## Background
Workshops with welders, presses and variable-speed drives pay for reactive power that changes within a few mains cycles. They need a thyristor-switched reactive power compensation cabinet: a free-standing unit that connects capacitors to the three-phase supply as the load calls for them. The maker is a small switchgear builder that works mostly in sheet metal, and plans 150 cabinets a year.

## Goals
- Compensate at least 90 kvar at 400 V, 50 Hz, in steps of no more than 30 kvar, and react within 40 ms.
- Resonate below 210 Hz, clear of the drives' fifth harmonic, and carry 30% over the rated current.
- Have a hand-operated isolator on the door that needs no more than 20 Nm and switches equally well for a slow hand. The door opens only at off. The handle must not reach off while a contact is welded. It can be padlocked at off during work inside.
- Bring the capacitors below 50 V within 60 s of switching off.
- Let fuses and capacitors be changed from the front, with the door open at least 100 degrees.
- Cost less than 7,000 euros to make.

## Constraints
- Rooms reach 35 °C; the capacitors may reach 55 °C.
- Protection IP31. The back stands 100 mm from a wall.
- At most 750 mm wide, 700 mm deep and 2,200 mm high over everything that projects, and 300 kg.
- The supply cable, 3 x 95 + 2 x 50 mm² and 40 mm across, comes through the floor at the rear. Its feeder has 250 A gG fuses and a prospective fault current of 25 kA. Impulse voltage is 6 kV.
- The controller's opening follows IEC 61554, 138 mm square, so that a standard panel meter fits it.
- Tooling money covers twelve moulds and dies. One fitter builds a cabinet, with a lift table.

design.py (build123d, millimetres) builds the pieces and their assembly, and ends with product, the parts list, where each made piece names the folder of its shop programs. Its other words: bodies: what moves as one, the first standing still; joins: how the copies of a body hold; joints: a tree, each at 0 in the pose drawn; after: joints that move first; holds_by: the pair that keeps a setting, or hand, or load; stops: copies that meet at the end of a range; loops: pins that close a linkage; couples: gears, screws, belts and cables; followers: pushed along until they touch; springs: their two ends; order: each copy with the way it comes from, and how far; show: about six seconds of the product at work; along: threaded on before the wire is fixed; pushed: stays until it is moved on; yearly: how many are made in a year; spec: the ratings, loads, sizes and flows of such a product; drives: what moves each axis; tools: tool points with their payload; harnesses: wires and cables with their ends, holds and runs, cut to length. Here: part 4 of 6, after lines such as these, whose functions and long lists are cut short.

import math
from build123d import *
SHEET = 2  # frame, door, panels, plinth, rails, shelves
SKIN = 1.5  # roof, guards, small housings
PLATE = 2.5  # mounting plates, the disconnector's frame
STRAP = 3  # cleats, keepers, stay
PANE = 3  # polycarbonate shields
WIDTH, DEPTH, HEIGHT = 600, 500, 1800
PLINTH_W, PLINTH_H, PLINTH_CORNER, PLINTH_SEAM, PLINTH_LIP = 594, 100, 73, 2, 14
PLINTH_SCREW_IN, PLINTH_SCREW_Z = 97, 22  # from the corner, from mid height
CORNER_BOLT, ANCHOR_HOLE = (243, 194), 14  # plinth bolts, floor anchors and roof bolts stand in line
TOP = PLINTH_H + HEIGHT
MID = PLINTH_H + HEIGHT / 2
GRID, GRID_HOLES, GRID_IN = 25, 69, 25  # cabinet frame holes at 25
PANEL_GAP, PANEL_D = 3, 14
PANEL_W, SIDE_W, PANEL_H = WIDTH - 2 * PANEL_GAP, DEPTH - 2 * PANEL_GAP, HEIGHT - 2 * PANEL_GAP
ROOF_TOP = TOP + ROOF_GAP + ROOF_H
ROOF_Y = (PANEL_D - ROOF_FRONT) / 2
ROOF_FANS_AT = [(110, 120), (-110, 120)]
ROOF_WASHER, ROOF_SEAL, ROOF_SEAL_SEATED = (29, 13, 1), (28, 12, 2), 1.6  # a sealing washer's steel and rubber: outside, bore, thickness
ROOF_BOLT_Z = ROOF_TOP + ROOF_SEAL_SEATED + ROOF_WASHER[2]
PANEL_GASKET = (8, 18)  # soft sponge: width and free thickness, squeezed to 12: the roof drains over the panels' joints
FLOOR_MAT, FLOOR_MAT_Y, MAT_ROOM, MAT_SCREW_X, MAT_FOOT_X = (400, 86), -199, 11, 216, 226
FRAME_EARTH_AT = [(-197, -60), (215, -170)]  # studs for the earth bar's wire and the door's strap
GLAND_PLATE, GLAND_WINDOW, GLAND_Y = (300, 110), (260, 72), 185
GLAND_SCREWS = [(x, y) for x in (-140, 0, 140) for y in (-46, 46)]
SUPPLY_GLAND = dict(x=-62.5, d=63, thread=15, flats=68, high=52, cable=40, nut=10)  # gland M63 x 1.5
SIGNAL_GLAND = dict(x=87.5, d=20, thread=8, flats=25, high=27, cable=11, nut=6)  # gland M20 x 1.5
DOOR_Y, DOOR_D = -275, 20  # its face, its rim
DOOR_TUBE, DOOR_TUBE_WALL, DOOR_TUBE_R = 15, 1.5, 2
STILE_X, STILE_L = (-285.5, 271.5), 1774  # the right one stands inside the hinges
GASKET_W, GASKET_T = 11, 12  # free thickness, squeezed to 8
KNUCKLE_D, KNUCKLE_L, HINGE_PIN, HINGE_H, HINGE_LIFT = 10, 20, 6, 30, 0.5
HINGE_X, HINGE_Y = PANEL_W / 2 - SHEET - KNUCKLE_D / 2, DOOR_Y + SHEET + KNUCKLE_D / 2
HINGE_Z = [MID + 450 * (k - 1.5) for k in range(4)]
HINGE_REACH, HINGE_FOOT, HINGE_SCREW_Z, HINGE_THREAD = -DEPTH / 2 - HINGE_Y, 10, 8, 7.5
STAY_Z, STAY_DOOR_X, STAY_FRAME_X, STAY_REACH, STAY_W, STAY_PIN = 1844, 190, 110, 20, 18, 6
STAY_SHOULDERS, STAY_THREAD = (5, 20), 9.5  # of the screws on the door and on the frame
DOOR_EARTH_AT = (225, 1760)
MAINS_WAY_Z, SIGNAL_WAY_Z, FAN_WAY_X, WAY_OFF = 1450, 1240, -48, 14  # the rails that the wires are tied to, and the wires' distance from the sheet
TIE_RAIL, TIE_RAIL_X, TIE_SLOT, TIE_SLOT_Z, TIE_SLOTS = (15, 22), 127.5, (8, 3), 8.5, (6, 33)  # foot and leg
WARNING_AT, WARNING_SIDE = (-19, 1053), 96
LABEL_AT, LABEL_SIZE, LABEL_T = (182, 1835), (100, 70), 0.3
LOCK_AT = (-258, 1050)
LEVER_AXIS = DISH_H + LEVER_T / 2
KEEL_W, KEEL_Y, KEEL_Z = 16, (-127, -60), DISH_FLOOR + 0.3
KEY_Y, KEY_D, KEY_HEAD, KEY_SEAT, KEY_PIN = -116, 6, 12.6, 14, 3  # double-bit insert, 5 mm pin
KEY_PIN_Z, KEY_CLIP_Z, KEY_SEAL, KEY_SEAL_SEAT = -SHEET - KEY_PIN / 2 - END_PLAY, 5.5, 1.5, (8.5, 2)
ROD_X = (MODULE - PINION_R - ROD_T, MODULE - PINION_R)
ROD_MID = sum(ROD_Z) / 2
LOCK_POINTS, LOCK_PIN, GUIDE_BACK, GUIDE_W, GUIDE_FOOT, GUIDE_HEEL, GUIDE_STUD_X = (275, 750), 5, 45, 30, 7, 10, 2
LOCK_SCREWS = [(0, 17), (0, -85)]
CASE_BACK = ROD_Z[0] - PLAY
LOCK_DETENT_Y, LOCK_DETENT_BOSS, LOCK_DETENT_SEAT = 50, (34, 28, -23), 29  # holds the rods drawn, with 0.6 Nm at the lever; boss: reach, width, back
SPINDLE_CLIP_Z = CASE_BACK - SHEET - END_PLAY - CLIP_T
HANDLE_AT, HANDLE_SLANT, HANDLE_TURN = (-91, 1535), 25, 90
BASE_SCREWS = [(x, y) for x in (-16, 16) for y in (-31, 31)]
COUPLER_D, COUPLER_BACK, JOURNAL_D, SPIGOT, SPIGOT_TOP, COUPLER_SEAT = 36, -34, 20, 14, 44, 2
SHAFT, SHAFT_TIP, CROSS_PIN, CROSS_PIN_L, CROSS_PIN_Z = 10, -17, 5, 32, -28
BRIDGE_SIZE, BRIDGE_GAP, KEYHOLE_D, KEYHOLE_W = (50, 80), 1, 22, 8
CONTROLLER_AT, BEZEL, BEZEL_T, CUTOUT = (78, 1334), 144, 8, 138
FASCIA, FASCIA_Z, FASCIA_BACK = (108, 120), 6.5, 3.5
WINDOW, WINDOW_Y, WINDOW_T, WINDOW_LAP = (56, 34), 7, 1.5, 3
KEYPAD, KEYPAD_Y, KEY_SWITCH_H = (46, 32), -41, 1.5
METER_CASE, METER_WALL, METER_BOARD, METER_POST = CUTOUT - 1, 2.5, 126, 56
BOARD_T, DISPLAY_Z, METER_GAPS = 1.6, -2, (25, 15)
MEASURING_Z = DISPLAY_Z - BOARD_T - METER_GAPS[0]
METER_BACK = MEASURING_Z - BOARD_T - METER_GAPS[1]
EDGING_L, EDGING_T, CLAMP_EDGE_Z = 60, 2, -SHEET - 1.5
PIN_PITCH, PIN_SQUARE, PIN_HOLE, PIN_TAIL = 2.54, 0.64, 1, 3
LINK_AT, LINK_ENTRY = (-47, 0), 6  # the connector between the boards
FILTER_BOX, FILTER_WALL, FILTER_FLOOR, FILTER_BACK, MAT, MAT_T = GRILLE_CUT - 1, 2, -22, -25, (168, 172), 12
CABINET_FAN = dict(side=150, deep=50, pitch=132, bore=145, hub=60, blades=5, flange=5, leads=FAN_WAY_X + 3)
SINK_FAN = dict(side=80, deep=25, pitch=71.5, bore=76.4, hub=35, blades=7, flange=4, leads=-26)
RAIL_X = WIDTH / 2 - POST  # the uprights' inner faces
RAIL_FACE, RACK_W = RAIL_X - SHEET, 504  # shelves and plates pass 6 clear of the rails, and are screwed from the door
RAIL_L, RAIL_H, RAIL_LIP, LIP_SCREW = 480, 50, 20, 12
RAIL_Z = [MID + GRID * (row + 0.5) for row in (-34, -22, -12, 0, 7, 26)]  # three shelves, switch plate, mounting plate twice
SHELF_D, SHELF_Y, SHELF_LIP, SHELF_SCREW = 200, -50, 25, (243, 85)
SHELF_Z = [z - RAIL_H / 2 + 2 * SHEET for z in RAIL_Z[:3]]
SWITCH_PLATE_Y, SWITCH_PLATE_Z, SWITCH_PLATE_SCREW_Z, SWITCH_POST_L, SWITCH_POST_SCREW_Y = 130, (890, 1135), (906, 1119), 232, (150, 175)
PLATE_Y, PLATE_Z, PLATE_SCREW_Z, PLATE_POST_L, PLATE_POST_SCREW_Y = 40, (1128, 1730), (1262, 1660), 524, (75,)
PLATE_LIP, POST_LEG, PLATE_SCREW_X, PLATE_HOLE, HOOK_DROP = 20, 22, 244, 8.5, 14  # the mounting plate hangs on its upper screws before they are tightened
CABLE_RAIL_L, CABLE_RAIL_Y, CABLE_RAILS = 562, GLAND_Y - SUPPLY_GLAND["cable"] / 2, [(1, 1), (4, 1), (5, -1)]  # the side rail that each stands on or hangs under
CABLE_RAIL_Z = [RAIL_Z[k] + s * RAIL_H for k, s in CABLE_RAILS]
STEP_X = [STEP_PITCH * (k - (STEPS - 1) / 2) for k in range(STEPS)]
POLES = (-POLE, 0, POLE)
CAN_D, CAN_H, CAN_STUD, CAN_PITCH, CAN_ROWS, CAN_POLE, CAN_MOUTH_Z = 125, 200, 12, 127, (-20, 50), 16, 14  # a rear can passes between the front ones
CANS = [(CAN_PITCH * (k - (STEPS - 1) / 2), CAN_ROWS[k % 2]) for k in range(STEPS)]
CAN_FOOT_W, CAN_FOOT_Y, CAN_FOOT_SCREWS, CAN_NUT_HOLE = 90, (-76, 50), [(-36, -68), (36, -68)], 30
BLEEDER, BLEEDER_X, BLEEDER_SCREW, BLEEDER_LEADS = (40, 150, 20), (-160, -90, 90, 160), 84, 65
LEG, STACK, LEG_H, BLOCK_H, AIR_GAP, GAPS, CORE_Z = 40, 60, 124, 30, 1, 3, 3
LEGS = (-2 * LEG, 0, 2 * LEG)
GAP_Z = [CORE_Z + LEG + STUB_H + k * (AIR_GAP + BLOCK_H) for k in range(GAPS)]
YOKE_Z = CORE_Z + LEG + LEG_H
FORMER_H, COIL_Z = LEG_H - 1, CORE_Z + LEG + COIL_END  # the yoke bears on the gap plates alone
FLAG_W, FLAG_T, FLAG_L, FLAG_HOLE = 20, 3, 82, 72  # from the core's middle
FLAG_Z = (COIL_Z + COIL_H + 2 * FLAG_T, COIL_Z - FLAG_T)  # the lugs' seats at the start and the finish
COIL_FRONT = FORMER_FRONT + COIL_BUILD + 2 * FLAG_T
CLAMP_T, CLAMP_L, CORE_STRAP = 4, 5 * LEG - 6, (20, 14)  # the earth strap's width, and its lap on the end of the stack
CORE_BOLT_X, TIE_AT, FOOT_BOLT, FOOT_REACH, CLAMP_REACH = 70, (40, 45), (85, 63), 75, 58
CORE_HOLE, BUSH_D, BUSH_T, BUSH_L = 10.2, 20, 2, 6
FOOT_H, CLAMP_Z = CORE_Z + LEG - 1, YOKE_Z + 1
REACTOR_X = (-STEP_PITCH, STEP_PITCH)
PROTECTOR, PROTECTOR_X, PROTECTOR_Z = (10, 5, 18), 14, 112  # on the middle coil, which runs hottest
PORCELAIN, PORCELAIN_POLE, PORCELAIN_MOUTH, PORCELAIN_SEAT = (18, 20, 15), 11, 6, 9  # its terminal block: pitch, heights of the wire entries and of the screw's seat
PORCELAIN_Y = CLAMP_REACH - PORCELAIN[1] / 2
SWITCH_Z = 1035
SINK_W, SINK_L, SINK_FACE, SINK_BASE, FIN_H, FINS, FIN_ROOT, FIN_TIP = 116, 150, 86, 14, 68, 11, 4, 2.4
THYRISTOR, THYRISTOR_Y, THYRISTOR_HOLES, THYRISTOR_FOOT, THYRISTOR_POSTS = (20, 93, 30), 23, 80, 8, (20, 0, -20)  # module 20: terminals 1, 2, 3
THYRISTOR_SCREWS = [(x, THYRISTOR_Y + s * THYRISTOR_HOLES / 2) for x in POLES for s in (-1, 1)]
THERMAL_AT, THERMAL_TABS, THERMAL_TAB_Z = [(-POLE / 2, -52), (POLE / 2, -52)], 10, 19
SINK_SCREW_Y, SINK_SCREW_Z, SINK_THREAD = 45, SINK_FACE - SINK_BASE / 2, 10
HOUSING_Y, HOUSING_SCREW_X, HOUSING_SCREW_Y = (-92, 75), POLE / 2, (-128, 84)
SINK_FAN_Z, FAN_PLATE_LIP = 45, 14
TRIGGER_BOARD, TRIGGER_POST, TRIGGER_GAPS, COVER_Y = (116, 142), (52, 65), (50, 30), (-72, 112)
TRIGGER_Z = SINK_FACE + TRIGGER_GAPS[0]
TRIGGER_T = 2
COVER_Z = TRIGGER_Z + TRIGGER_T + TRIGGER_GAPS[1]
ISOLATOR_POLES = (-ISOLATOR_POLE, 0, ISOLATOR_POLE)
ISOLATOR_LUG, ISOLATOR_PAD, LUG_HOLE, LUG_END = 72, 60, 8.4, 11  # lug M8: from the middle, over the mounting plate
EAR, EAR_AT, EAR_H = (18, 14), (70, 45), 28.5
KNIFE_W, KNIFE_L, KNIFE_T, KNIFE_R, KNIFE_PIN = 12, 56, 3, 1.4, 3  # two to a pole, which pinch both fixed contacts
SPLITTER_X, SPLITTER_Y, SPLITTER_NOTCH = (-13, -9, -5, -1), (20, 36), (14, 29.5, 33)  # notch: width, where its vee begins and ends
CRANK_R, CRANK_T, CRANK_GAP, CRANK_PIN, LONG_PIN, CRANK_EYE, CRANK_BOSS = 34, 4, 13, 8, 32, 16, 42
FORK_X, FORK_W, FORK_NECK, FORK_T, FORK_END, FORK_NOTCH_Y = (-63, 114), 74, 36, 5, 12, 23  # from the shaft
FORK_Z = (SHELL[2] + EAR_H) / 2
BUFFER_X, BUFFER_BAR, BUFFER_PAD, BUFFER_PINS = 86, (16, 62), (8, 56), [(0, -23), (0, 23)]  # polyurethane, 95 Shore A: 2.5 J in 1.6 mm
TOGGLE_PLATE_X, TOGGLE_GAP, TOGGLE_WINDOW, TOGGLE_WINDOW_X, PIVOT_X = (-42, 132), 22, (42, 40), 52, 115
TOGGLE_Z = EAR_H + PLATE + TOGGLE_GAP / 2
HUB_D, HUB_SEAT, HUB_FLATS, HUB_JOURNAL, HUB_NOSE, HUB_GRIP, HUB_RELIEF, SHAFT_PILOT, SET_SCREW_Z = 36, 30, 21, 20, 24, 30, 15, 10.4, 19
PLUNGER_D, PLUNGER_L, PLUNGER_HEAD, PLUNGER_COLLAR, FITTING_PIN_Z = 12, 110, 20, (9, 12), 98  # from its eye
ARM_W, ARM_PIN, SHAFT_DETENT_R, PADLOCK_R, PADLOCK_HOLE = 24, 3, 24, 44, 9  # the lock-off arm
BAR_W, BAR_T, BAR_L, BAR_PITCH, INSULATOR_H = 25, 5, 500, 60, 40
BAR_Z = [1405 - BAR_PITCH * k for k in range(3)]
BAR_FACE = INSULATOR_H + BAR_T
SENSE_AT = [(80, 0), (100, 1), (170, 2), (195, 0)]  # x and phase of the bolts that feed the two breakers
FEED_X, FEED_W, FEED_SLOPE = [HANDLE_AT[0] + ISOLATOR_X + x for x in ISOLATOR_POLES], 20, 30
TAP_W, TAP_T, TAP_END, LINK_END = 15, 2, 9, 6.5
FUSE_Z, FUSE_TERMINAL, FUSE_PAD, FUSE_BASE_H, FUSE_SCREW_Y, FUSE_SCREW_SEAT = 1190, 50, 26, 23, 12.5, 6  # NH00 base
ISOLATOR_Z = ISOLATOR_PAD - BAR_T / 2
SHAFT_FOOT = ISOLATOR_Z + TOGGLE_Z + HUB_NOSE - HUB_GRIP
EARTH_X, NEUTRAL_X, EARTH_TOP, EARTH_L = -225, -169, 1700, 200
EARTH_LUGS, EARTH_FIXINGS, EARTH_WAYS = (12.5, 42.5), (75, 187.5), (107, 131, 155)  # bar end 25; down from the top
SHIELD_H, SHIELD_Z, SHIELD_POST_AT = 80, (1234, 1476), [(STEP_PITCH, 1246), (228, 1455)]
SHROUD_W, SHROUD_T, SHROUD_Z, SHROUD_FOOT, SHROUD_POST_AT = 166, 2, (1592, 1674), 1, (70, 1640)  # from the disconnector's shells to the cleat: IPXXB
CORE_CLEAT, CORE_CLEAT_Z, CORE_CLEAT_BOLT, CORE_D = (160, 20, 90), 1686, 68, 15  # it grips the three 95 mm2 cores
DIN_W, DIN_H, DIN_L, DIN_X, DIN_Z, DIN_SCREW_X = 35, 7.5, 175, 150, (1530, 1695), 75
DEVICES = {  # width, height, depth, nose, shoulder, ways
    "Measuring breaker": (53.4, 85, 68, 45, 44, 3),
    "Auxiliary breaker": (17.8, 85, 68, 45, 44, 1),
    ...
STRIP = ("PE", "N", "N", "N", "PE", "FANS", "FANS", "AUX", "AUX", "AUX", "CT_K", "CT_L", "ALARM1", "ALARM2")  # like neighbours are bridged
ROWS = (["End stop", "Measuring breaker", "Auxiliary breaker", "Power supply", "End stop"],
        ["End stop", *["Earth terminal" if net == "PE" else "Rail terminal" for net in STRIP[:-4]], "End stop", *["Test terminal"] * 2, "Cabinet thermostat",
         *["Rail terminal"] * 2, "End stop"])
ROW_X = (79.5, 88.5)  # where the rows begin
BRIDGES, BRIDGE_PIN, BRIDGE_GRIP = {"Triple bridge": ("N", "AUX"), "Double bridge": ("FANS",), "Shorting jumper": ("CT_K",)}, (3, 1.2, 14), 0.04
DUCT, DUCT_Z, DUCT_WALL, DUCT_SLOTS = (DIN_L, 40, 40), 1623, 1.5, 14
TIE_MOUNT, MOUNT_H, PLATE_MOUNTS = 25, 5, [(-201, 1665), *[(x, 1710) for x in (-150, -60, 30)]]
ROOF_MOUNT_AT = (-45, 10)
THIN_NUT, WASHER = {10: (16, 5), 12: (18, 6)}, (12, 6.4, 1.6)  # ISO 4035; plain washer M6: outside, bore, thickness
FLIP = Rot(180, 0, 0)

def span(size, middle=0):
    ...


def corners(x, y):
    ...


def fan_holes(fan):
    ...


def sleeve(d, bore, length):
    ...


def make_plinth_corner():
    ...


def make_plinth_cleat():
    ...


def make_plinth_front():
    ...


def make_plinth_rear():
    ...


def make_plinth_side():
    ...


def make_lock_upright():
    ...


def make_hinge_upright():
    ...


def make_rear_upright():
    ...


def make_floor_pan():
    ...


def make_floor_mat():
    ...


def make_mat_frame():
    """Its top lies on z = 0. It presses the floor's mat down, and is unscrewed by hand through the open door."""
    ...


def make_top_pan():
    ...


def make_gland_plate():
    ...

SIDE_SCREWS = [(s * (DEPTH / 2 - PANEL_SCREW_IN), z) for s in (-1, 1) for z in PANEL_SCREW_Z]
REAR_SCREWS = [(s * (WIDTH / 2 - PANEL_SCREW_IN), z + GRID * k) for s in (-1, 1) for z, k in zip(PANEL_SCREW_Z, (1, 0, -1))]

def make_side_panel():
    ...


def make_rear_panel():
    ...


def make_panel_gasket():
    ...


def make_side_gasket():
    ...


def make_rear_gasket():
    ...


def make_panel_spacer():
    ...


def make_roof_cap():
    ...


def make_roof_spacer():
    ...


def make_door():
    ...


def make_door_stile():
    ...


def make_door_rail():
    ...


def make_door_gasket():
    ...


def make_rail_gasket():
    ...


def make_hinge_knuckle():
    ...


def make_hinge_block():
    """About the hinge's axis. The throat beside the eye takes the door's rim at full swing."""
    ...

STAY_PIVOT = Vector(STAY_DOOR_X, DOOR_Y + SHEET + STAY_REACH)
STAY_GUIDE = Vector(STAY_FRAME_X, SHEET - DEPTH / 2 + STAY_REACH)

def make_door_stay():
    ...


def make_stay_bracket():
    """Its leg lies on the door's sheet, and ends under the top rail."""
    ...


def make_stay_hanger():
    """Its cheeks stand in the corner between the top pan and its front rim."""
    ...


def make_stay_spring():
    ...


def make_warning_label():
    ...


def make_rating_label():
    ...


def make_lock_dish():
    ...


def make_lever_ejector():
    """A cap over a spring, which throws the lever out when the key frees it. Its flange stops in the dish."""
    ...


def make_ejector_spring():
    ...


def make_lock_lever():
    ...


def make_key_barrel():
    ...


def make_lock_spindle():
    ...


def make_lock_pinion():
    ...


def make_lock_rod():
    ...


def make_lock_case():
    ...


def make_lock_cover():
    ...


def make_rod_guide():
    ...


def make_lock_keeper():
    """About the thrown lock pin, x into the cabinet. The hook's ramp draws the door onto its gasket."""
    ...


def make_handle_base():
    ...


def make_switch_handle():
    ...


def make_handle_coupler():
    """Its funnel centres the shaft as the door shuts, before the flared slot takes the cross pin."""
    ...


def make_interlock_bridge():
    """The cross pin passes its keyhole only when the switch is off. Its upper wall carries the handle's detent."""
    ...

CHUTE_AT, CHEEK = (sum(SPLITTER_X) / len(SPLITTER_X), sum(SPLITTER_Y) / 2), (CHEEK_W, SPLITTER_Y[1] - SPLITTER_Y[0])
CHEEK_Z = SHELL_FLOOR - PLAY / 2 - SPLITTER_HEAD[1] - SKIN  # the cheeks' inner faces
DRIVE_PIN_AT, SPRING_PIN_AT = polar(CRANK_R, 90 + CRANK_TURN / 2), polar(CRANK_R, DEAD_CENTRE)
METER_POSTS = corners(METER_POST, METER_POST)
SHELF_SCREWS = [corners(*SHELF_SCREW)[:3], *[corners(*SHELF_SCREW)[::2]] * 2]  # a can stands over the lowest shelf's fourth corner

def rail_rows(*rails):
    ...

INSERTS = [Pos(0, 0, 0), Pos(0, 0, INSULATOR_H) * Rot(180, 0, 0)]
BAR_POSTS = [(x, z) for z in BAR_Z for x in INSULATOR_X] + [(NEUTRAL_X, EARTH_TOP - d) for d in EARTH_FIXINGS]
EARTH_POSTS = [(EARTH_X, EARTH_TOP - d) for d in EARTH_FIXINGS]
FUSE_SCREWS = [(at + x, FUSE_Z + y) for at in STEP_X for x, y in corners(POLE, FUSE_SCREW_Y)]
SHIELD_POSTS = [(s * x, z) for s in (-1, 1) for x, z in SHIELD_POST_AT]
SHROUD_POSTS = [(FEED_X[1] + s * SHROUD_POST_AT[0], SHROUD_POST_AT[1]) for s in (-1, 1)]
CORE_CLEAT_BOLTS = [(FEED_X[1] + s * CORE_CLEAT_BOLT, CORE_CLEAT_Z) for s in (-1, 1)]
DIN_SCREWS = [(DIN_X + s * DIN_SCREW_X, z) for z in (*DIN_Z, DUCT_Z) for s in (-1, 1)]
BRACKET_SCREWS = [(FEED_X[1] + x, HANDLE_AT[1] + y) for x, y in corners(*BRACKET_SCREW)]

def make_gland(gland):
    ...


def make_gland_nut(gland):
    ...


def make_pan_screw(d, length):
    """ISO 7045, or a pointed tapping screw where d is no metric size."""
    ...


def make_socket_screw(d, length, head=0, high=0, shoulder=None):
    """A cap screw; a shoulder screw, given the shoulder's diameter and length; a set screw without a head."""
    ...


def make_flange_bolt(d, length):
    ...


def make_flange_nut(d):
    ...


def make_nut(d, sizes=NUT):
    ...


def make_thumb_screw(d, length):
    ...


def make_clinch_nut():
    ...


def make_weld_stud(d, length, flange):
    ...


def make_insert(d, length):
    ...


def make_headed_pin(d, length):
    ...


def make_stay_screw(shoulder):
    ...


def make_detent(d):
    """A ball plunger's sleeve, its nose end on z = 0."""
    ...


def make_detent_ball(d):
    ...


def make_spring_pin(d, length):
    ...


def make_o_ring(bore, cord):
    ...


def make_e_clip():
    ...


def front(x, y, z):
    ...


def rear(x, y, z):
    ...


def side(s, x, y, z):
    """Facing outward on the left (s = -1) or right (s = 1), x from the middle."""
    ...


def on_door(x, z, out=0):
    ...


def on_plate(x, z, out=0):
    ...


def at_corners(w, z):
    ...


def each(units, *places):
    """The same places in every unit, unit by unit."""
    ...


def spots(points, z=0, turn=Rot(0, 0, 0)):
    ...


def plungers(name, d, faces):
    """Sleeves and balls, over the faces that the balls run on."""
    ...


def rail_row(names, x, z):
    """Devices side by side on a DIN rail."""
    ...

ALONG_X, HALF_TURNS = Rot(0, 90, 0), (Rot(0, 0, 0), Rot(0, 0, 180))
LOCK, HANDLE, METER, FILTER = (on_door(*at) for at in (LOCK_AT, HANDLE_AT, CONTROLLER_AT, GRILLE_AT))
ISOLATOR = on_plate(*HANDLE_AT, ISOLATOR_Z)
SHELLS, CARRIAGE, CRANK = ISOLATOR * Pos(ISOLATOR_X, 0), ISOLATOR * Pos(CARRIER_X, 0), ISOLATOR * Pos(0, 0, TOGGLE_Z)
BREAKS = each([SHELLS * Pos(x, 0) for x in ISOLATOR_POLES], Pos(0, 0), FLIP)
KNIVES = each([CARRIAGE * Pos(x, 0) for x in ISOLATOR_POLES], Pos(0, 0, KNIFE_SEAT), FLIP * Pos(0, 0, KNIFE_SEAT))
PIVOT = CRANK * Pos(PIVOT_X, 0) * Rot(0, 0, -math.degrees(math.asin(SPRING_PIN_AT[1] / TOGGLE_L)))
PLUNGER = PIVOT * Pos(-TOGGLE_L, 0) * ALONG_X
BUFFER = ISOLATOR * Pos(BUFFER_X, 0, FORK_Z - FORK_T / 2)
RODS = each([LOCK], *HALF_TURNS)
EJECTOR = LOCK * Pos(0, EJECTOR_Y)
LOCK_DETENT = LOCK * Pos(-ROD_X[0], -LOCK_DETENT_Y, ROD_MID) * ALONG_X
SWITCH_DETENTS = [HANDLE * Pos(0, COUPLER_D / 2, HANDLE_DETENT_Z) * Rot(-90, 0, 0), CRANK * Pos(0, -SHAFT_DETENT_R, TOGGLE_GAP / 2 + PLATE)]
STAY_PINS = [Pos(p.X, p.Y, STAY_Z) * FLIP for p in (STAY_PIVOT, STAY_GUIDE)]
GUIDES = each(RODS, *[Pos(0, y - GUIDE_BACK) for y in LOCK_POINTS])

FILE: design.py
STILES = [Pos(x, DOOR_Y + SHEET + DOOR_TUBE / 2, MID) for x in STILE_X]
DOOR_RAILS = [Pos(sum(STILE_X) / 2, DOOR_Y + SHEET + DOOR_TUBE / 2, z) * ALONG_X for z in span(STILE_L - DOOR_TUBE, MID)]
HINGES = [Pos(HINGE_X, HINGE_Y, z) for z in HINGE_Z]
COVERS = [front(0, -DEPTH / 2, PLINTH_H / 2), rear(0, DEPTH / 2, PLINTH_H / 2), *[side(s, PLINTH_W / 2, 0, PLINTH_H / 2) for s in (-1, 1)]]
SIDES, BACK = [side(s, WIDTH / 2 + PANEL_D, 0, MID) for s in (-1, 1)], rear(0, DEPTH / 2 + PANEL_D, MID)
PANEL_SCREWS = each(SIDES, *spots(SIDE_SCREWS)) + each([BACK], *spots(REAR_SCREWS))
GLANDS = [Pos(gland["x"], GLAND_Y, PLINTH_H + SHEET) for gland in (SUPPLY_GLAND, SIGNAL_GLAND)]
GASKET_IN, GASKET_Z = 2 * SHEET + PANEL_GASKET[0], -SHEET - PANEL_GASKET[1] / 2  # the strips lie against the panels' rims
LEVEL_GASKETS = [Pos(0, y, GASKET_Z) * Rot(90, 90, 0) for y in span(PANEL_H - GASKET_IN)]
FLOOR_FILTER = Pos(0, FLOOR_MAT_Y, PLINTH_H + SHEET)
MAT_SCREWS = [FLOOR_FILTER * Pos(s * MAT_SCREW_X, 0) for s in (-1, 1)]
FANS = [FILTER * Pos(0, 0, FILTER_BACK - CABINET_FAN["deep"]), *spots(ROOF_FANS_AT, TOP - SHEET, FLIP)]
GUARDS = [FANS[0] * FLIP, *each(FANS[1:], Pos(0, 0, CABINET_FAN["deep"]))]
EARTH_STUDS = [*spots(FRAME_EARTH_AT, TOP - SHEET, FLIP), on_door(*DOOR_EARTH_AT, -SHEET) * FLIP]
SHELVES = [Pos(0, SHELF_Y, z) for z in SHELF_Z]
CAPACITORS = each(SHELVES[:1], *spots(CANS, SHEET))
CABLE_RAIL_PLACES = [rear(0, CABLE_RAIL_Y, z) * HALF_TURNS[s < 0] for z, (_, s) in zip(CABLE_RAIL_Z, CABLE_RAILS)]
BLEEDERS = each(SHELVES[1:2], *[Pos(x, 0, -SHEET) * Rot(0, 180, 0) for x in BLEEDER_X])
REACTORS = each(SHELVES[1:], *[Pos(x, 0) for x in REACTOR_X])
CORE_BOLTS = each(REACTORS, *[front(s * CORE_BOLT_X, -STACK / 2 - CLAMP_T, z + LEG / 2) for z in (CORE_Z, YOKE_Z) for s in (-1, 1)])
COILS = each(REACTORS, *[Pos(x, 0) for x in LEGS])
FLAG_SEATS = each(COILS, *[Pos(0, -FLAG_HOLE, z) for z in FLAG_Z])
SWITCHES = [front(x, SWITCH_PLATE_Y, SWITCH_Z) for x in STEP_X]
SINK_FANS = each(SWITCHES, Pos(0, HOUSING_Y[0], SINK_FAN_Z) * Rot(90, 0, 0))
THYRISTORS = each(SWITCHES, *[Pos(x, THYRISTOR_Y, SINK_FACE) for x in POLES])
FUSES = [on_plate(at + x, FUSE_Z) for at in STEP_X for x in POLES]
TAP_JOINTS = [(at + x, z) for x, z in zip(POLES, BAR_Z) for at in STEP_X]
LUG_JOINTS = [(x, HANDLE_AT[1] + s * ISOLATOR_LUG) for s in (-1, 1) for x in FEED_X]
WAY_JOINTS = [(x, EARTH_TOP - d) for x in (EARTH_X, NEUTRAL_X) for d in EARTH_WAYS]
COPPER_JOINTS = {  # the bolts' size, and the faces that their nuts lie on
    "Flag": (6, each(FLAG_SEATS, Pos(0, 0, -FLAG_T) * FLIP)),
    "Tap": (6, [on_plate(*at, INSULATOR_H - TAP_T) * FLIP for at in TAP_JOINTS] + [on_plate(*at, INSULATOR_H) * FLIP for at in WAY_JOINTS]),
    "Sense": (5, [on_plate(x, BAR_Z[phase], INSULATOR_H) * FLIP for x, phase in SENSE_AT]),
    "Feed": (8, [on_plate(*at, INSULATOR_H) * FLIP for at in zip(FEED_X, BAR_Z)] + [on_plate(*at, ISOLATOR_PAD - BAR_T) * FLIP for at in LUG_JOINTS]),
    "Supply": (10, [on_plate(x, EARTH_TOP - EARTH_LUGS[0], INSULATOR_H) * FLIP for x in (EARTH_X, NEUTRAL_X)]),
}
FUSE_JOINTS = [fuse * Pos(0, s * FUSE_TERMINAL, FUSE_PAD + TAP_T) for s in (1, -1) for fuse in FUSES]
RAIL_GEAR = [device for row in zip(ROWS, ROW_X, DIN_Z) for device in rail_row(*row)]
STRIP_PLACES = [place for name, place in RAIL_GEAR if name.endswith("terminal")]
POST_SCREWS = [(y, z) for ys, rails in ((SWITCH_POST_SCREW_Y, RAIL_Z[3:4]), (PLATE_POST_SCREW_Y, RAIL_Z[4:])) for y in ys for z in rail_rows(*rails)]

AT = {  # where the copies of each piece stand
    "Plinth corner": at_corners(PLINTH_W, PLINTH_H / 2),
    "Plinth cleat": at_corners(PLINTH_W, PLINTH_H / 2),
    "Plinth front": COVERS[:1],
    "Plinth rear": COVERS[1:2],
    "Plinth side": COVERS[2:],
    "Plinth screw": [cover * p for cover, over in zip(COVERS, (PLINTH_W, PLINTH_W, DEPTH, DEPTH)) for p in spots(corners(over / 2 - PLINTH_SCREW_IN, PLINTH_SCREW_Z))],
    "Plinth bolt": spots(corners(*CORNER_BOLT), PLINTH_H + SHEET),
    "Plinth nut": spots(corners(*CORNER_BOLT), PLINTH_H - SHEET, FLIP),
    "Floor pan": [Pos(0, 0, PLINTH_H)],
    "Floor mat": [FLOOR_FILTER],
    "Mat frame": [FLOOR_FILTER * Pos(0, 0, MAT_ROOM + SKIN)],
    "Mat screw": each(MAT_SCREWS, Pos(0, 0, SKIN)),
    "Mat nut": each(MAT_SCREWS, Pos(0, 0, -SHEET) * FLIP),
    "Lock upright": at_corners(WIDTH, MID)[:1],
    "Hinge upright": at_corners(WIDTH, MID)[1:2],
    "Rear upright": at_corners(WIDTH, MID)[2:],
    "Top pan": [Pos(0, 0, TOP)],
    "Gland plate": [Pos(0, GLAND_Y, PLINTH_H + SHEET)],
    "Gland plate screw": each([Pos(0, GLAND_Y)], *spots(GLAND_SCREWS, PLINTH_H + 2 * SHEET)),
    "Supply gland": [GLANDS[0] * FLIP],
    "Supply gland nut": [GLANDS[0] * Pos(0, 0, SHEET)],
    "Signal gland": [GLANDS[1] * FLIP],
    "Signal gland nut": [GLANDS[1] * Pos(0, 0, SHEET)],
    "Side panel": SIDES,
    "Rear panel": [BACK],
    "Panel gasket": [place * Pos(x, 0, GASKET_Z) * Rot(90, 0, 0) for place, w in zip((*SIDES, BACK), (SIDE_W, SIDE_W, PANEL_W)) for x in span(w - GASKET_IN)],
    "Side gasket": each(SIDES, *LEVEL_GASKETS),
    "Rear gasket": each([BACK], *LEVEL_GASKETS),
    "Panel spacer": each(PANEL_SCREWS, Pos(0, 0, -PANEL_D)),
    "Panel screw": PANEL_SCREWS,
    "Clinch nut": each(PANEL_SCREWS, Pos(0, 0, -PANEL_D - SHEET) * FLIP),
    "Roof cap": [Pos(0, ROOF_Y, ROOF_TOP)],
    "Roof spacer": spots(corners(*CORNER_BOLT), TOP),
    "Roof seal": spots(corners(*CORNER_BOLT), ROOF_TOP + ROOF_SEAL_SEATED - ROOF_SEAL[2]),
    "Roof washer": spots(corners(*CORNER_BOLT), ROOF_TOP + ROOF_SEAL_SEATED),
    "Roof bolt": spots(corners(*CORNER_BOLT), ROOF_BOLT_Z),
    "Roof weld nut": spots(corners(*CORNER_BOLT), TOP - SHEET, FLIP),
    "Earth stud": EARTH_STUDS,
    "Earth stud nut": each(EARTH_STUDS, Pos(0, 0, 1)),

    "Door": [on_door(0, MID)],
    "Door stile": STILES,
    "Door rail": DOOR_RAILS,
    "Door gasket": each(STILES, Pos(0, (DOOR_TUBE + GASKET_T) / 2)),
    "Rail gasket": each(DOOR_RAILS, Pos(0, (DOOR_TUBE + GASKET_T) / 2)),
    "Hinge block": HINGES,
    "Hinge knuckle": each(HINGES, Pos(0, 0, HINGE_H / 2), Pos(0, 0, -HINGE_H / 2 - HINGE_LIFT - KNUCKLE_L)),
    "Hinge pin": each(HINGES, Pos(0, 0, HINGE_H / 2 + KNUCKLE_L)),
    "Hinge screw": each(HINGES, *[rear(-HINGE_FOOT / 2, HINGE_REACH + SHEET, s * HINGE_SCREW_Z) for s in (-1, 1)]),
    **{name: [Pos(p.X, p.Y - STAY_REACH, STAY_Z)] for name, p in (("Stay bracket", STAY_PIVOT), ("Stay hanger", STAY_GUIDE))},
    "Stay nut": [Pos(p.X, p.Y, STAY_Z + STRAP) for p in (STAY_PIVOT, STAY_GUIDE)],
    "Door stay": [Location(Plane((STAY_PIVOT.X, STAY_PIVOT.Y, STAY_Z - WASHER[2] - STRAP), STAY_GUIDE - STAY_PIVOT, (0, 0, 1)))],
    "Stay screw": [STAY_PINS[0] * Pos(0, 0, STAY_SHOULDERS[0])],
    "Stay guide screw": [STAY_PINS[1] * Pos(0, 0, STAY_SHOULDERS[1])],
    "Stay friction washer": [STAY_PINS[1] * Pos(0, 0, z) for z in (0, WASHER[2] + STRAP)],
    "Stay spring": [STAY_PINS[1] * Pos(0, 0, 2 * WASHER[2] + STRAP)],
    "Warning label": [on_door(*WARNING_AT)],
    "Rating label": [on_door(*LABEL_AT)],

    "Lock dish": [LOCK],
    "Lever ejector": [EJECTOR],
    "Ejector spring": [EJECTOR],
    "Lock lever": [LOCK],
    "Lever pin": [LOCK * Pos(10, 0, LEVER_AXIS) * ALONG_X],
    "Key barrel": [LOCK * Pos(0, KEY_Y)],
    "Key pin": [LOCK * Pos(6, KEY_Y, KEY_PIN_Z) * ALONG_X],
    "Key O-ring": [LOCK * Pos(0, KEY_Y, KEEL_Z + KEY_SEAL_SEAT[1] / 2)],
    "E-clip": [LOCK * Pos(0, KEY_Y, KEY_CLIP_Z), LOCK * Pos(0, 0, SPINDLE_CLIP_Z) * HALF_TURNS[1]],
    "Lock spindle": [LOCK],
    "Lock pinion": [LOCK],
    "Lock rod": RODS,
    "Lock pin": each(RODS, *[Pos(ROD_X[0] + 20, y, ROD_MID) * ALONG_X for y in LOCK_POINTS]),
    "Lock case": [LOCK],
    **plungers("Lock detent", 12, [LOCK_DETENT]),
    "Lock detent nut": [LOCK_DETENT * Pos(0, 0, LOCK_DETENT_SEAT + ROD_X[0]) * Rot(180, 0, 90)],
    "Lock cover": [LOCK * Pos(0, 0, CASE_BACK - SHEET)],
    "Lock screw": each([LOCK], *spots(LOCK_SCREWS, CASE_BACK - SHEET, FLIP)),
    "Rod guide": GUIDES,
    "Guide stud": each(GUIDES, Pos(GUIDE_STUD_X, 0, -SHEET) * FLIP),
    "Guide nut": each(GUIDES, Pos(GUIDE_STUD_X, 0, -SHEET - GUIDE_FOOT) * FLIP),
    "Lock keeper": [Location(Plane((STRAP / 2 - RAIL_X, DOOR_Y - ROD_MID, LOCK_AT[1] + s * z), (0, 1, 0), (s, 0, 0))) for s in (1, -1) for z in LOCK_POINTS],
    "Keeper screw": [side(-1, RAIL_X - STRAP, GRID_IN - DEPTH / 2, LOCK_AT[1] + s * (z + k * GRID)) * FLIP for s in (1, -1) for z in LOCK_POINTS for k in (0, 1)],

    "Handle base": [HANDLE],
    "Switch handle": [HANDLE * Rot(0, 0, HANDLE_SLANT)],
    "Handle insert": [HANDLE * Pos(0, 0, SPIGOT_TOP) * FLIP],
    "Handle coupler": [HANDLE],
    "Coupler screw": [HANDLE * Pos(0, 0, COUPLER_SEAT) * FLIP],
    "Interlock bridge": [HANDLE],
    "Handle base screw": each([HANDLE], *spots(BASE_SCREWS, -SHEET - STRAP, FLIP)),
    **plungers("Switch detent", 10, SWITCH_DETENTS),
    "Detent nut": [SWITCH_DETENTS[0] * Pos(0, 0, BRIDGE_GAP + STRAP), CRANK * Pos(0, -SHAFT_DETENT_R, HUB_NOSE + CRANK_T)],
    "Padlock arm": [CRANK * Pos(0, 0, HUB_NOSE)],
    "Arm pin": [CRANK * Pos(10, 0, HUB_NOSE + CRANK_T + ARM_PIN / 2) * ALONG_X],
    "Switch shaft": [on_plate(*HANDLE_AT, SHAFT_FOOT)],
    "Cross pin": [HANDLE * Pos(CROSS_PIN_L / 2, 0, CROSS_PIN_Z) * ALONG_X],
    "Shaft set screw": [CRANK * Pos(0, SHAFT / 2 + 8, SET_SCREW_Z) * Rot(-90, 0, 0)],

    "Pole bracket": [SHELLS * Pos(0, 0, -ISOLATOR_Z)],
    "Pole shell": [SHELLS * FLIP, SHELLS],
    "Fixed contact": BREAKS,
    "Arc splitter": each(BREAKS, *[Pos(x, 0) * ALONG_X for x in SPLITTER_X]),
    "Chute cheek": each(BREAKS, *[Pos(*CHUTE_AT) * turn * Pos(0, 0, CHEEK_Z) for turn in (FLIP, Rot(0, 0, 0))]),
    "Contact carrier": [CARRIAGE],
    "Contact knife": KNIVES,
    "Contact spring": each(KNIVES, Pos(0, 0, KNIFE_T)),
    "Knife pin": [CARRIAGE * Pos(x, 0, 18) for x in ISOLATOR_POLES],
    "Drive fork": [ISOLATOR * Pos(0, 0, FORK_Z)],
    "Buffer bar": [BUFFER],
    "Buffer pad": [BUFFER * Pos(x, 0) for x in span(BUFFER_BAR[0] + BUFFER_PAD[0])],
    "Buffer pin": each([BUFFER], *spots(BUFFER_PINS)),
    "Toggle plate": [CRANK * Pos(0, 0, z) for z in span(TOGGLE_GAP + PLATE)],
    "Toggle pillar": each([SHELLS], *spots(corners(*EAR_AT), EAR_H + PLATE)),
    "Crank hub": [CRANK],
    "Crank web": [CRANK * Pos(0, 0, z) for z in span(CRANK_GAP + CRANK_T)],
    "Drive pin": [ISOLATOR * Pos(*DRIVE_PIN_AT, FORK_Z - FORK_T / 2)],
    "Crank pin": [CRANK * Pos(*SPRING_PIN_AT, -10)],
    "Toggle plunger": [PLUNGER],
    "Toggle spring": [PLUNGER * Pos(0, 0, PLUNGER_COLLAR[1])],
    "Toggle pivot": [PIVOT],
    "Shell bolt": each([SHELLS], *spots(corners(*EAR_AT), TOGGLE_Z + TOGGLE_GAP / 2 + PLATE)),
    "Shell nut": each([SHELLS], *spots(corners(*EAR_AT), -EAR_H - PLATE, FLIP)),

    "Controller case": [METER],
    "Controller window": [METER * Pos(0, WINDOW_Y, FASCIA_BACK)],
    "Controller keypad": [METER * Pos(0, KEYPAD_Y)],
    "Controller insert": each([METER], *spots(METER_POSTS, DISPLAY_Z, FLIP)),
    "Display board": [METER * Pos(0, 0, DISPLAY_Z - BOARD_T)],
    "Display": [METER * Pos(0, 0, DISPLAY_Z)],
    "Run lamp": [METER * Pos(0, 0, DISPLAY_Z)],
    "Link header": [METER * Pos(*LINK_AT, DISPLAY_Z - BOARD_T) * FLIP],
    **dict.fromkeys(("Link socket", "Link contacts"), [METER * Pos(*LINK_AT, MEASURING_Z) * Pos(PIN_PITCH / 2, 0)]),
    "Display standoff": each([METER], *spots(METER_POSTS, DISPLAY_Z - BOARD_T, FLIP)),
    "Measuring board": [METER * Pos(0, 0, MEASURING_Z) * Rot(0, 180, 0)],
    "Back standoff": each([METER], *spots(METER_POSTS, MEASURING_Z - BOARD_T, FLIP)),
    "Controller back": [METER * Pos(0, 0, METER_BACK - METER_WALL)],
    "Controller clamp": each([METER], *HALF_TURNS),
    "Clamp edging": each(each([METER], *HALF_TURNS), Pos((BEZEL - SKIN) / 2, 0, CLAMP_EDGE_Z)),
    "Controller screw": each([METER], *spots(METER_POSTS, METER_BACK - METER_WALL - SKIN, FLIP)),

    "Grille": [FILTER],
    "Filter housing": [FILTER],
    "Filter mat": [FILTER * Pos(0, 0, FILTER_WALL - MAT_T)],
    "Cabinet fan frame": FANS,
    "Cabinet fan rotor": FANS,
    "Cabinet fan guard": GUARDS,
    "Cabinet fan screw": each([FILTER * Pos(0, 0, FILTER_FLOOR), *spots(ROOF_FANS_AT, TOP)], *spots(fan_holes(CABINET_FAN))),
    "Cabinet fan nut": each(GUARDS, *spots(fan_holes(CABINET_FAN), SKIN)),

    **{name: [side(s, RAIL_FACE, 0, z) * FLIP for z in rails for s in (-1, 1)] for name, rails in (("Shelf rail", RAIL_Z[:3]), ("Side rail", RAIL_Z[3:]))},
    "Rail screw": [side(s, RAIL_FACE, y, z) * FLIP for y in span(DEPTH - 2 * GRID_IN) for z in rail_rows(*RAIL_Z) for s in (-1, 1)],
    "Shelf screw": [place * at for place, screws in zip(SHELVES, SHELF_SCREWS) for at in spots(screws)],
    **{name: [front(s * RAIL_FACE, y + PLATE, sum(rails) / len(rails)) * HALF_TURNS[s < 0] for s in (-1, 1)]
       for name, y, rails in (("Switch plate post", SWITCH_PLATE_Y, RAIL_Z[3:4]), ("Mounting plate post", PLATE_Y, RAIL_Z[4:]))},
    "Post screw": [side(s, RAIL_X, y, z) for y, z in POST_SCREWS for s in (-1, 1)],
    "Plate screw": [front(s * PLATE_SCREW_X, y, z) for y, heights in ((SWITCH_PLATE_Y, SWITCH_PLATE_SCREW_Z), (PLATE_Y, PLATE_SCREW_Z)) for z in heights for s in (-1, 1)],
    "Cable rail screw": each(CABLE_RAIL_PLACES, *[Pos(s * (RAIL_FACE + LIP_SCREW), SHEET - RAIL_H / 2, -LIP_SCREW) * Rot(-90, 0, 0) for s in (-1, 1)]),
    "Capacitor shelf": SHELVES[:1],
    "Reactor shelf": SHELVES[1:],
    "Switch plate": [front(0, SWITCH_PLATE_Y, sum(SWITCH_PLATE_Z) / 2)],
    "Mounting plate": [on_plate(0, sum(PLATE_Z) / 2)],
    "Cable rail": CABLE_RAIL_PLACES,
    "Capacitor foot": each(CAPACITORS, Pos(0, 0, -SHEET)),
    "Capacitor foot screw": each(CAPACITORS, *spots(CAN_FOOT_SCREWS)),
    "Capacitor can": CAPACITORS,
    "Capacitor terminal": each(CAPACITORS, Pos(0, 0, CAN_H)),
    "Discharge resistor": each(CAPACITORS, Pos(0, 0, CAN_H)),
    "Capacitor nut": each(CAPACITORS, Pos(0, 0, -SHEET) * FLIP),
    "Bleeder": BLEEDERS,
    "Bleeder screw": each(BLEEDERS, *[Pos(0, y, SHEET) for y in span(2 * BLEEDER_SCREW)]),

    "Reactor core": each(REACTORS, Pos(0, 0, CORE_Z)),
    "Reactor yoke": each(REACTORS, Pos(0, 0, YOKE_Z + LEG) * FLIP),
    "Leg block": each(COILS, *[Pos(0, 0, z + AIR_GAP) for z in GAP_Z[:-1]]),
    "Gap plate": each(COILS, *[Pos(0, 0, z) for z in GAP_Z]),
    "Coil former": each(COILS, Pos(0, 0, CORE_Z + LEG)),
    "Reactor coil": each(COILS, Pos(0, 0, COIL_Z)),
    "Coil flag": COILS,
    "Finish flag": COILS,
    "Flag bolt": FLAG_SEATS,
    "Reactor foot": each(REACTORS, *HALF_TURNS),
    "Reactor clamp": each(REACTORS, *each([Pos(0, 0, CLAMP_Z)], *HALF_TURNS)),
    "Core earth strap": CORE_BOLTS[1::2],
    "Core bush": [bolt * end for k, bolt in enumerate(CORE_BOLTS) for end in (Pos(0, 0, 0), Pos(0, 0, -STACK - 2 * CLAMP_T) * FLIP)[k % 2:]],
    "Core bolt": each(CORE_BOLTS, Pos(0, 0, BUSH_T)),
    "Core nut": each(CORE_BOLTS, Pos(0, 0, -STACK - 2 * CLAMP_T - BUSH_T) * FLIP),
    "Tie bolt": each(REACTORS, *spots(corners(*TIE_AT), CLAMP_Z + CLAMP_T)),
    "Tie nut": each(REACTORS, *spots(corners(*TIE_AT), FOOT_H - CLAMP_T, FLIP)),
    "Foot bolt": each(REACTORS, *spots(corners(*FOOT_BOLT), -SHEET, FLIP)),
    "Foot nut": each(REACTORS, *spots(corners(*FOOT_BOLT), CLAMP_T)),
    "Thermal protector": each(REACTORS, Pos(PROTECTOR_X, -COIL_FRONT - PROTECTOR[1] / 2, PROTECTOR_Z)),
    "Protector terminal": each(REACTORS, Pos(0, -PORCELAIN_Y, CLAMP_Z + CLAMP_T)),
    "Protector terminal screw": each(REACTORS, Pos(0, -PORCELAIN_Y, CLAMP_Z + CLAMP_T + PORCELAIN_SEAT)),

    "Heat sink": SWITCHES,
    "Switch housing": SWITCHES,
    "Sink screw": each(SWITCHES, *[Pos(x, y, SINK_SCREW_Z) * Rot(0, math.copysign(90, x), 0) for x, y in corners(SINK_W / 2 + SKIN, SINK_SCREW_Y)]),
    "Housing screw": each(SWITCHES, *[Pos(s * HOUSING_SCREW_X, y, SKIN) for s in (-1, 1) for y in HOUSING_SCREW_Y]),
    "Fan plate": SINK_FANS,
    "Sink fan frame": SINK_FANS,
    "Sink fan rotor": SINK_FANS,
    "Sink fan guard": each(SINK_FANS, Pos(0, 0, SINK_FAN["deep"])),
    "Sink fan screw": each(SINK_FANS, *spots(fan_holes(SINK_FAN), SINK_FAN["deep"] + SKIN)),
    "Thyristor base": THYRISTORS,
    "Thyristor case": THYRISTORS,
    "Thyristor terminals": THYRISTORS,
    "Thyristor screw": each(SWITCHES, *spots(THYRISTOR_SCREWS, SINK_FACE + THYRISTOR_FOOT)),
    "Module link": each(THYRISTORS, Pos(0, 0, THYRISTOR[2])),
    "Link screw": each(THYRISTORS, Pos(0, THYRISTOR_POSTS[0], THYRISTOR[2] + TAP_T)),
    "Output screw": each(THYRISTORS, *[Pos(0, y, THYRISTOR[2] + TAP_T) for y in THYRISTOR_POSTS[1:]]),
    "Fan thermal switch": each(SWITCHES, Pos(*THERMAL_AT[0], SINK_FACE)),
    "Thermal cut-out": each(SWITCHES, Pos(*THERMAL_AT[1], SINK_FACE)),
    "Trigger standoff": each(SWITCHES, *spots(corners(*TRIGGER_POST), SINK_FACE)),
    "Trigger board": each(SWITCHES, Pos(0, 0, TRIGGER_Z)),
    "Cover standoff": each(SWITCHES, *spots(corners(*TRIGGER_POST), TRIGGER_Z + TRIGGER_T)),
    "Switch cover": each(SWITCHES, Pos(0, 0, COVER_Z)),
    "Cover screw": each(SWITCHES, *spots(corners(*TRIGGER_POST), COVER_Z + PANE)),

    "Fuse base": [on_plate(x, FUSE_Z) for x in STEP_X],
    "Fuse terminal": each(FUSES, *HALF_TURNS),
    "Fuse clip": each(FUSES, *HALF_TURNS),
    "Fuse body": FUSES,
    "Fuse element": FUSES,
    "Fuse bolt": FUSE_JOINTS,
    "Fuse link": each(FUSES, Pos(0, -FUSE_TERMINAL, FUSE_PAD)),
    **{f"Fuse tap L{k + 1}": each(FUSES[k::3], Pos(0, FUSE_TERMINAL, FUSE_PAD)) for k in range(3)},
    **{f"Busbar L{k + 1}": [on_plate(0, z, INSULATOR_H)] for k, z in enumerate(BAR_Z)},
    **{f"Feed link L{k + 1}": [on_plate(*LUG_JOINTS[k], ISOLATOR_PAD)] for k in range(3)},
    "Tap bolt": [on_plate(*at, BAR_FACE) for at in TAP_JOINTS + WAY_JOINTS],
    "Sense bolt": [on_plate(x, BAR_Z[phase], BAR_FACE) for x, phase in SENSE_AT],
    "Feed bolt": [on_plate(*at, BAR_FACE + BAR_T) for at in zip(FEED_X, BAR_Z)] + [on_plate(*at, ISOLATOR_PAD + BAR_T * (k < 3)) for k, at in enumerate(LUG_JOINTS)],
    "Insulator": [on_plate(*at) for at in BAR_POSTS],
    "Insulator insert": each([on_plate(*at) for at in BAR_POSTS], *INSERTS),
    "Insulator foot bolt": [on_plate(*at, -PLATE) * FLIP for at in BAR_POSTS],
    "Insulator bolt": [on_plate(*at, BAR_FACE) for at in BAR_POSTS],
    "Earth bar": [on_plate(EARTH_X, EARTH_TOP, INSULATOR_H)],
    "Neutral bar": [on_plate(NEUTRAL_X, EARTH_TOP, INSULATOR_H)],
    "Supply bolt": [on_plate(x, EARTH_TOP - EARTH_LUGS[0], BAR_FACE) for x in (EARTH_X, NEUTRAL_X)],
    **{f"{name} nut": faces for name, (_, faces) in COPPER_JOINTS.items()},
    "Earth post": [on_plate(*at) for at in EARTH_POSTS],
    "Earth post bolt": [on_plate(*at, BAR_FACE) for at in EARTH_POSTS],
    "Earth post nut": [on_plate(*at, -PLATE) * FLIP for at in EARTH_POSTS],
    "Gear screw": [on_plate(*at, FUSE_SCREW_SEAT) for at in FUSE_SCREWS] + [on_plate(*at, PLATE) for at in BRACKET_SCREWS],
    "Shield standoff": [on_plate(*at) for at in SHIELD_POSTS + SHROUD_POSTS],
    "Busbar shield": [on_plate(0, sum(SHIELD_Z) / 2, SHIELD_H)],
    "Terminal shield": [on_plate(FEED_X[1], SHROUD_POST_AT[1])],
    "Shield screw": [on_plate(*at, SHIELD_H + t) for posts, t in ((SHIELD_POSTS, PANE), (SHROUD_POSTS, SHROUD_T)) for at in posts],
    **dict.fromkeys(("Cable cleat", "Cable cleat cap"), [on_plate(FEED_X[1], CORE_CLEAT_Z)]),
    "Cleat washer": [on_plate(*at, CORE_CLEAT[2]) for at in CORE_CLEAT_BOLTS],
    "Cleat bolt": [on_plate(*at, CORE_CLEAT[2] + WASHER[2]) for at in CORE_CLEAT_BOLTS],
    "Cleat nut": [on_plate(*at, -PLATE) * FLIP for at in CORE_CLEAT_BOLTS],

    "DIN rail": [on_plate(DIN_X, z) for z in DIN_Z],
    "Wiring duct": [on_plate(DIN_X, DUCT_Z)],
    "Duct lid": [on_plate(DIN_X, DUCT_Z, DUCT[2])],
    "DIN rail screw": [on_plate(x, z, DUCT_WALL if z == DUCT_Z else 1) for x, z in DIN_SCREWS],
    **{name: [place for kind, place in RAIL_GEAR if kind == name] for name in DEVICES},
    **{f"{name} bar": [place for kind, place in RAIL_GEAR if kind == name] for name in DEVICES if name.endswith("terminal")},
    **{name: [STRIP_PLACES[STRIP.index(net)] for net in nets] for name, nets in BRIDGES.items()},
    "Short tie rail": [on_door(TIE_RAIL_X, z, -SHEET) * FLIP for z in (MAINS_WAY_Z, SIGNAL_WAY_Z)],
    "Long tie rail": [on_door(FAN_WAY_X, MID, -SHEET) * FLIP * Rot(0, 0, 90)],
    "Plate tie mount": [on_plate(*at) for at in PLATE_MOUNTS],
    "Roof tie mount": [Pos(*ROOF_MOUNT_AT, TOP - SHEET) * FLIP],
}


def placed(piece, name):
    return [place * piece for place in AT[name]]


if __name__ == "__main__":
    assembly = Compound(children=[
        *placed(make_plinth_corner(), "Plinth corner"),  # Plinth corner
        *placed(make_plinth_cleat(), "Plinth cleat"),  # Plinth cleat
        *placed(make_plinth_front(), "Plinth front"),  # Plinth front
        *placed(make_plinth_rear(), "Plinth rear"),  # Plinth rear
        *placed(make_plinth_side(), "Plinth side"),  # Plinth side
        *placed(make_pan_screw(6, 12), "Plinth screw"),  # Plinth screw
        *placed(make_flange_bolt(12, 25), "Plinth bolt"),  # Plinth bolt
        *placed(make_flange_nut(12), "Plinth nut"),  # Plinth nut
        *placed(make_floor_pan(), "Floor pan"),  # Floor pan
        *placed(make_floor_mat(), "Floor mat"),  # Floor mat
        *placed(make_mat_frame(), "Mat frame"),  # Mat frame
        *placed(make_thumb_screw(6, 12), "Mat screw"),  # Mat screw
        *placed(make_clinch_nut(), "Mat nut"),  # Mat nut
        *placed(make_lock_upright(), "Lock upright"),  # Lock upright
        *placed(make_hinge_upright(), "Hinge upright"),  # Hinge upright
        *placed(make_rear_upright(), "Rear upright"),  # Rear upright
        *placed(make_top_pan(), "Top pan"),  # Top pan
        *placed(make_gland_plate(), "Gland plate"),  # Gland plate
        *placed(make_pan_screw(5.5, 13), "Gland plate screw"),  # Gland plate screw
        *placed(make_gland(SUPPLY_GLAND), "Supply gland"),  # Supply gland
        *placed(make_gland_nut(SUPPLY_GLAND), "Supply gland nut"),  # Supply gland nut
        *placed(make_gland(SIGNAL_GLAND), "Signal gland"),  # Signal gland
        *placed(make_gland_nut(SIGNAL_GLAND), "Signal gland nut"),  # Signal gland nut
        *placed(make_side_panel(), "Side panel"),  # Side panel
        *placed(make_rear_panel(), "Rear panel"),  # Rear panel
        *placed(make_panel_gasket(), "Panel gasket"),  # Panel gasket
        *placed(make_side_gasket(), "Side gasket"),  # Side gasket
        *placed(make_rear_gasket(), "Rear gasket"),  # Rear gasket
        *placed(make_panel_spacer(), "Panel spacer"),  # Panel spacer
        *placed(make_pan_screw(6, 25), "Panel screw"),  # Panel screw
        *placed(make_clinch_nut(), "Clinch nut"),  # Clinch nut
        *placed(make_roof_cap(), "Roof cap"),  # Roof cap
        *placed(make_roof_spacer(), "Roof spacer"),  # Roof spacer
        *placed(sleeve(*ROOF_SEAL), "Roof seal"),  # Roof seal
        *placed(sleeve(*ROOF_WASHER), "Roof washer"),  # Roof washer
        *placed(make_flange_bolt(12, 50), "Roof bolt"),  # Roof bolt
        *placed(make_flange_nut(12), "Roof weld nut"),  # Roof weld nut
        *placed(make_weld_stud(6, 16, 14), "Earth stud"),  # Earth stud
        *placed(make_flange_nut(6), "Earth stud nut"),  # Earth stud nut
        *placed(make_door(), "Door"),  # Door
        *placed(make_door_stile(), "Door stile"),  # Door stile
        *placed(make_door_rail(), "Door rail"),  # Door rail
        *placed(make_door_gasket(), "Door gasket"),  # Door gasket
        *placed(make_rail_gasket(), "Rail gasket"),  # Rail gasket
        *placed(make_hinge_block(), "Hinge block"),  # Hinge block
        *placed(make_hinge_knuckle(), "Hinge knuckle"),  # Hinge knuckle
        *placed(make_headed_pin(HINGE_PIN, 70), "Hinge pin"),  # Hinge pin
        *placed(make_pan_screw(5, 8), "Hinge screw"),  # Hinge screw
        *placed(make_stay_bracket(), "Stay bracket"),  # Stay bracket
        *placed(make_stay_hanger(), "Stay hanger"),  # Stay hanger
        *placed(make_door_stay(), "Door stay"),  # Door stay
        *placed(make_stay_screw(STAY_SHOULDERS[0]), "Stay screw"),  # Stay screw
        *placed(make_stay_screw(STAY_SHOULDERS[1]), "Stay guide screw"),  # Stay guide screw
        *placed(sleeve(*WASHER), "Stay friction washer"),  # Stay friction washer
        *placed(make_stay_spring(), "Stay spring"),  # Stay spring
        *placed(make_flange_nut(5), "Stay nut"),  # Stay nut
        *placed(make_warning_label(), "Warning label"),  # Warning label
        *placed(make_rating_label(), "Rating label"),  # Rating label
        *placed(make_lock_dish(), "Lock dish"),  # Lock dish
        *placed(make_lever_ejector(), "Lever ejector"),  # Lever ejector
        *placed(make_ejector_spring(), "Ejector spring"),  # Ejector spring
        *placed(make_lock_lever(), "Lock lever"),  # Lock lever
        *placed(make_spring_pin(4, 20), "Lever pin"),  # Lever pin

        *placed(make_key_barrel(), "Key barrel"),  # Key barrel
        *placed(make_spring_pin(3, 12), "Key pin"),  # Key pin
        *placed(make_o_ring(KEY_D, KEY_SEAL), "Key O-ring"),  # Key O-ring
        *placed(make_e_clip(), "E-clip"),  # E-clip
        *placed(make_lock_spindle(), "Lock spindle"),  # Lock spindle
        *placed(make_lock_pinion(), "Lock pinion"),  # Lock pinion
        *placed(make_lock_rod(), "Lock rod"),  # Lock rod
        *placed(make_spring_pin(5, 20), "Lock pin"),  # Lock pin
        *placed(make_lock_case(), "Lock case"),  # Lock case
        *placed(make_detent(12), "Lock detent"),  # Lock detent
        *placed(make_detent_ball(12), "Lock detent ball"),  # Lock detent ball
        *placed(make_nut(12, THIN_NUT), "Lock detent nut"),  # Lock detent nut
        *placed(make_lock_cover(), "Lock cover"),  # Lock cover
        *placed(make_pan_screw(3.5, 19), "Lock screw"),  # Lock screw
        *placed(make_rod_guide(), "Rod guide"),  # Rod guide
        *placed(make_weld_stud(6, 16, 7.5), "Guide stud"),  # Guide stud
        *placed(make_flange_nut(6), "Guide nut"),  # Guide nut
        *placed(make_lock_keeper(), "Lock keeper"),  # Lock keeper
        *placed(make_pan_screw(5.5, 13), "Keeper screw"),  # Keeper screw
        *placed(make_handle_base(), "Handle base"),  # Handle base
        *placed(make_switch_handle(), "Switch handle"),  # Switch handle
        *placed(make_insert(5, 8), "Handle insert"),  # Handle insert
        *placed(make_handle_coupler(), "Handle coupler"),  # Handle coupler
        *placed(make_socket_screw(5, 50, 8.5, 5), "Coupler screw"),  # Coupler screw
        *placed(make_interlock_bridge(), "Interlock bridge"),  # Interlock bridge
        *placed(make_pan_screw(4.2, 13), "Handle base screw"),  # Handle base screw
        *placed(make_detent(10), "Switch detent"),  # Switch detent
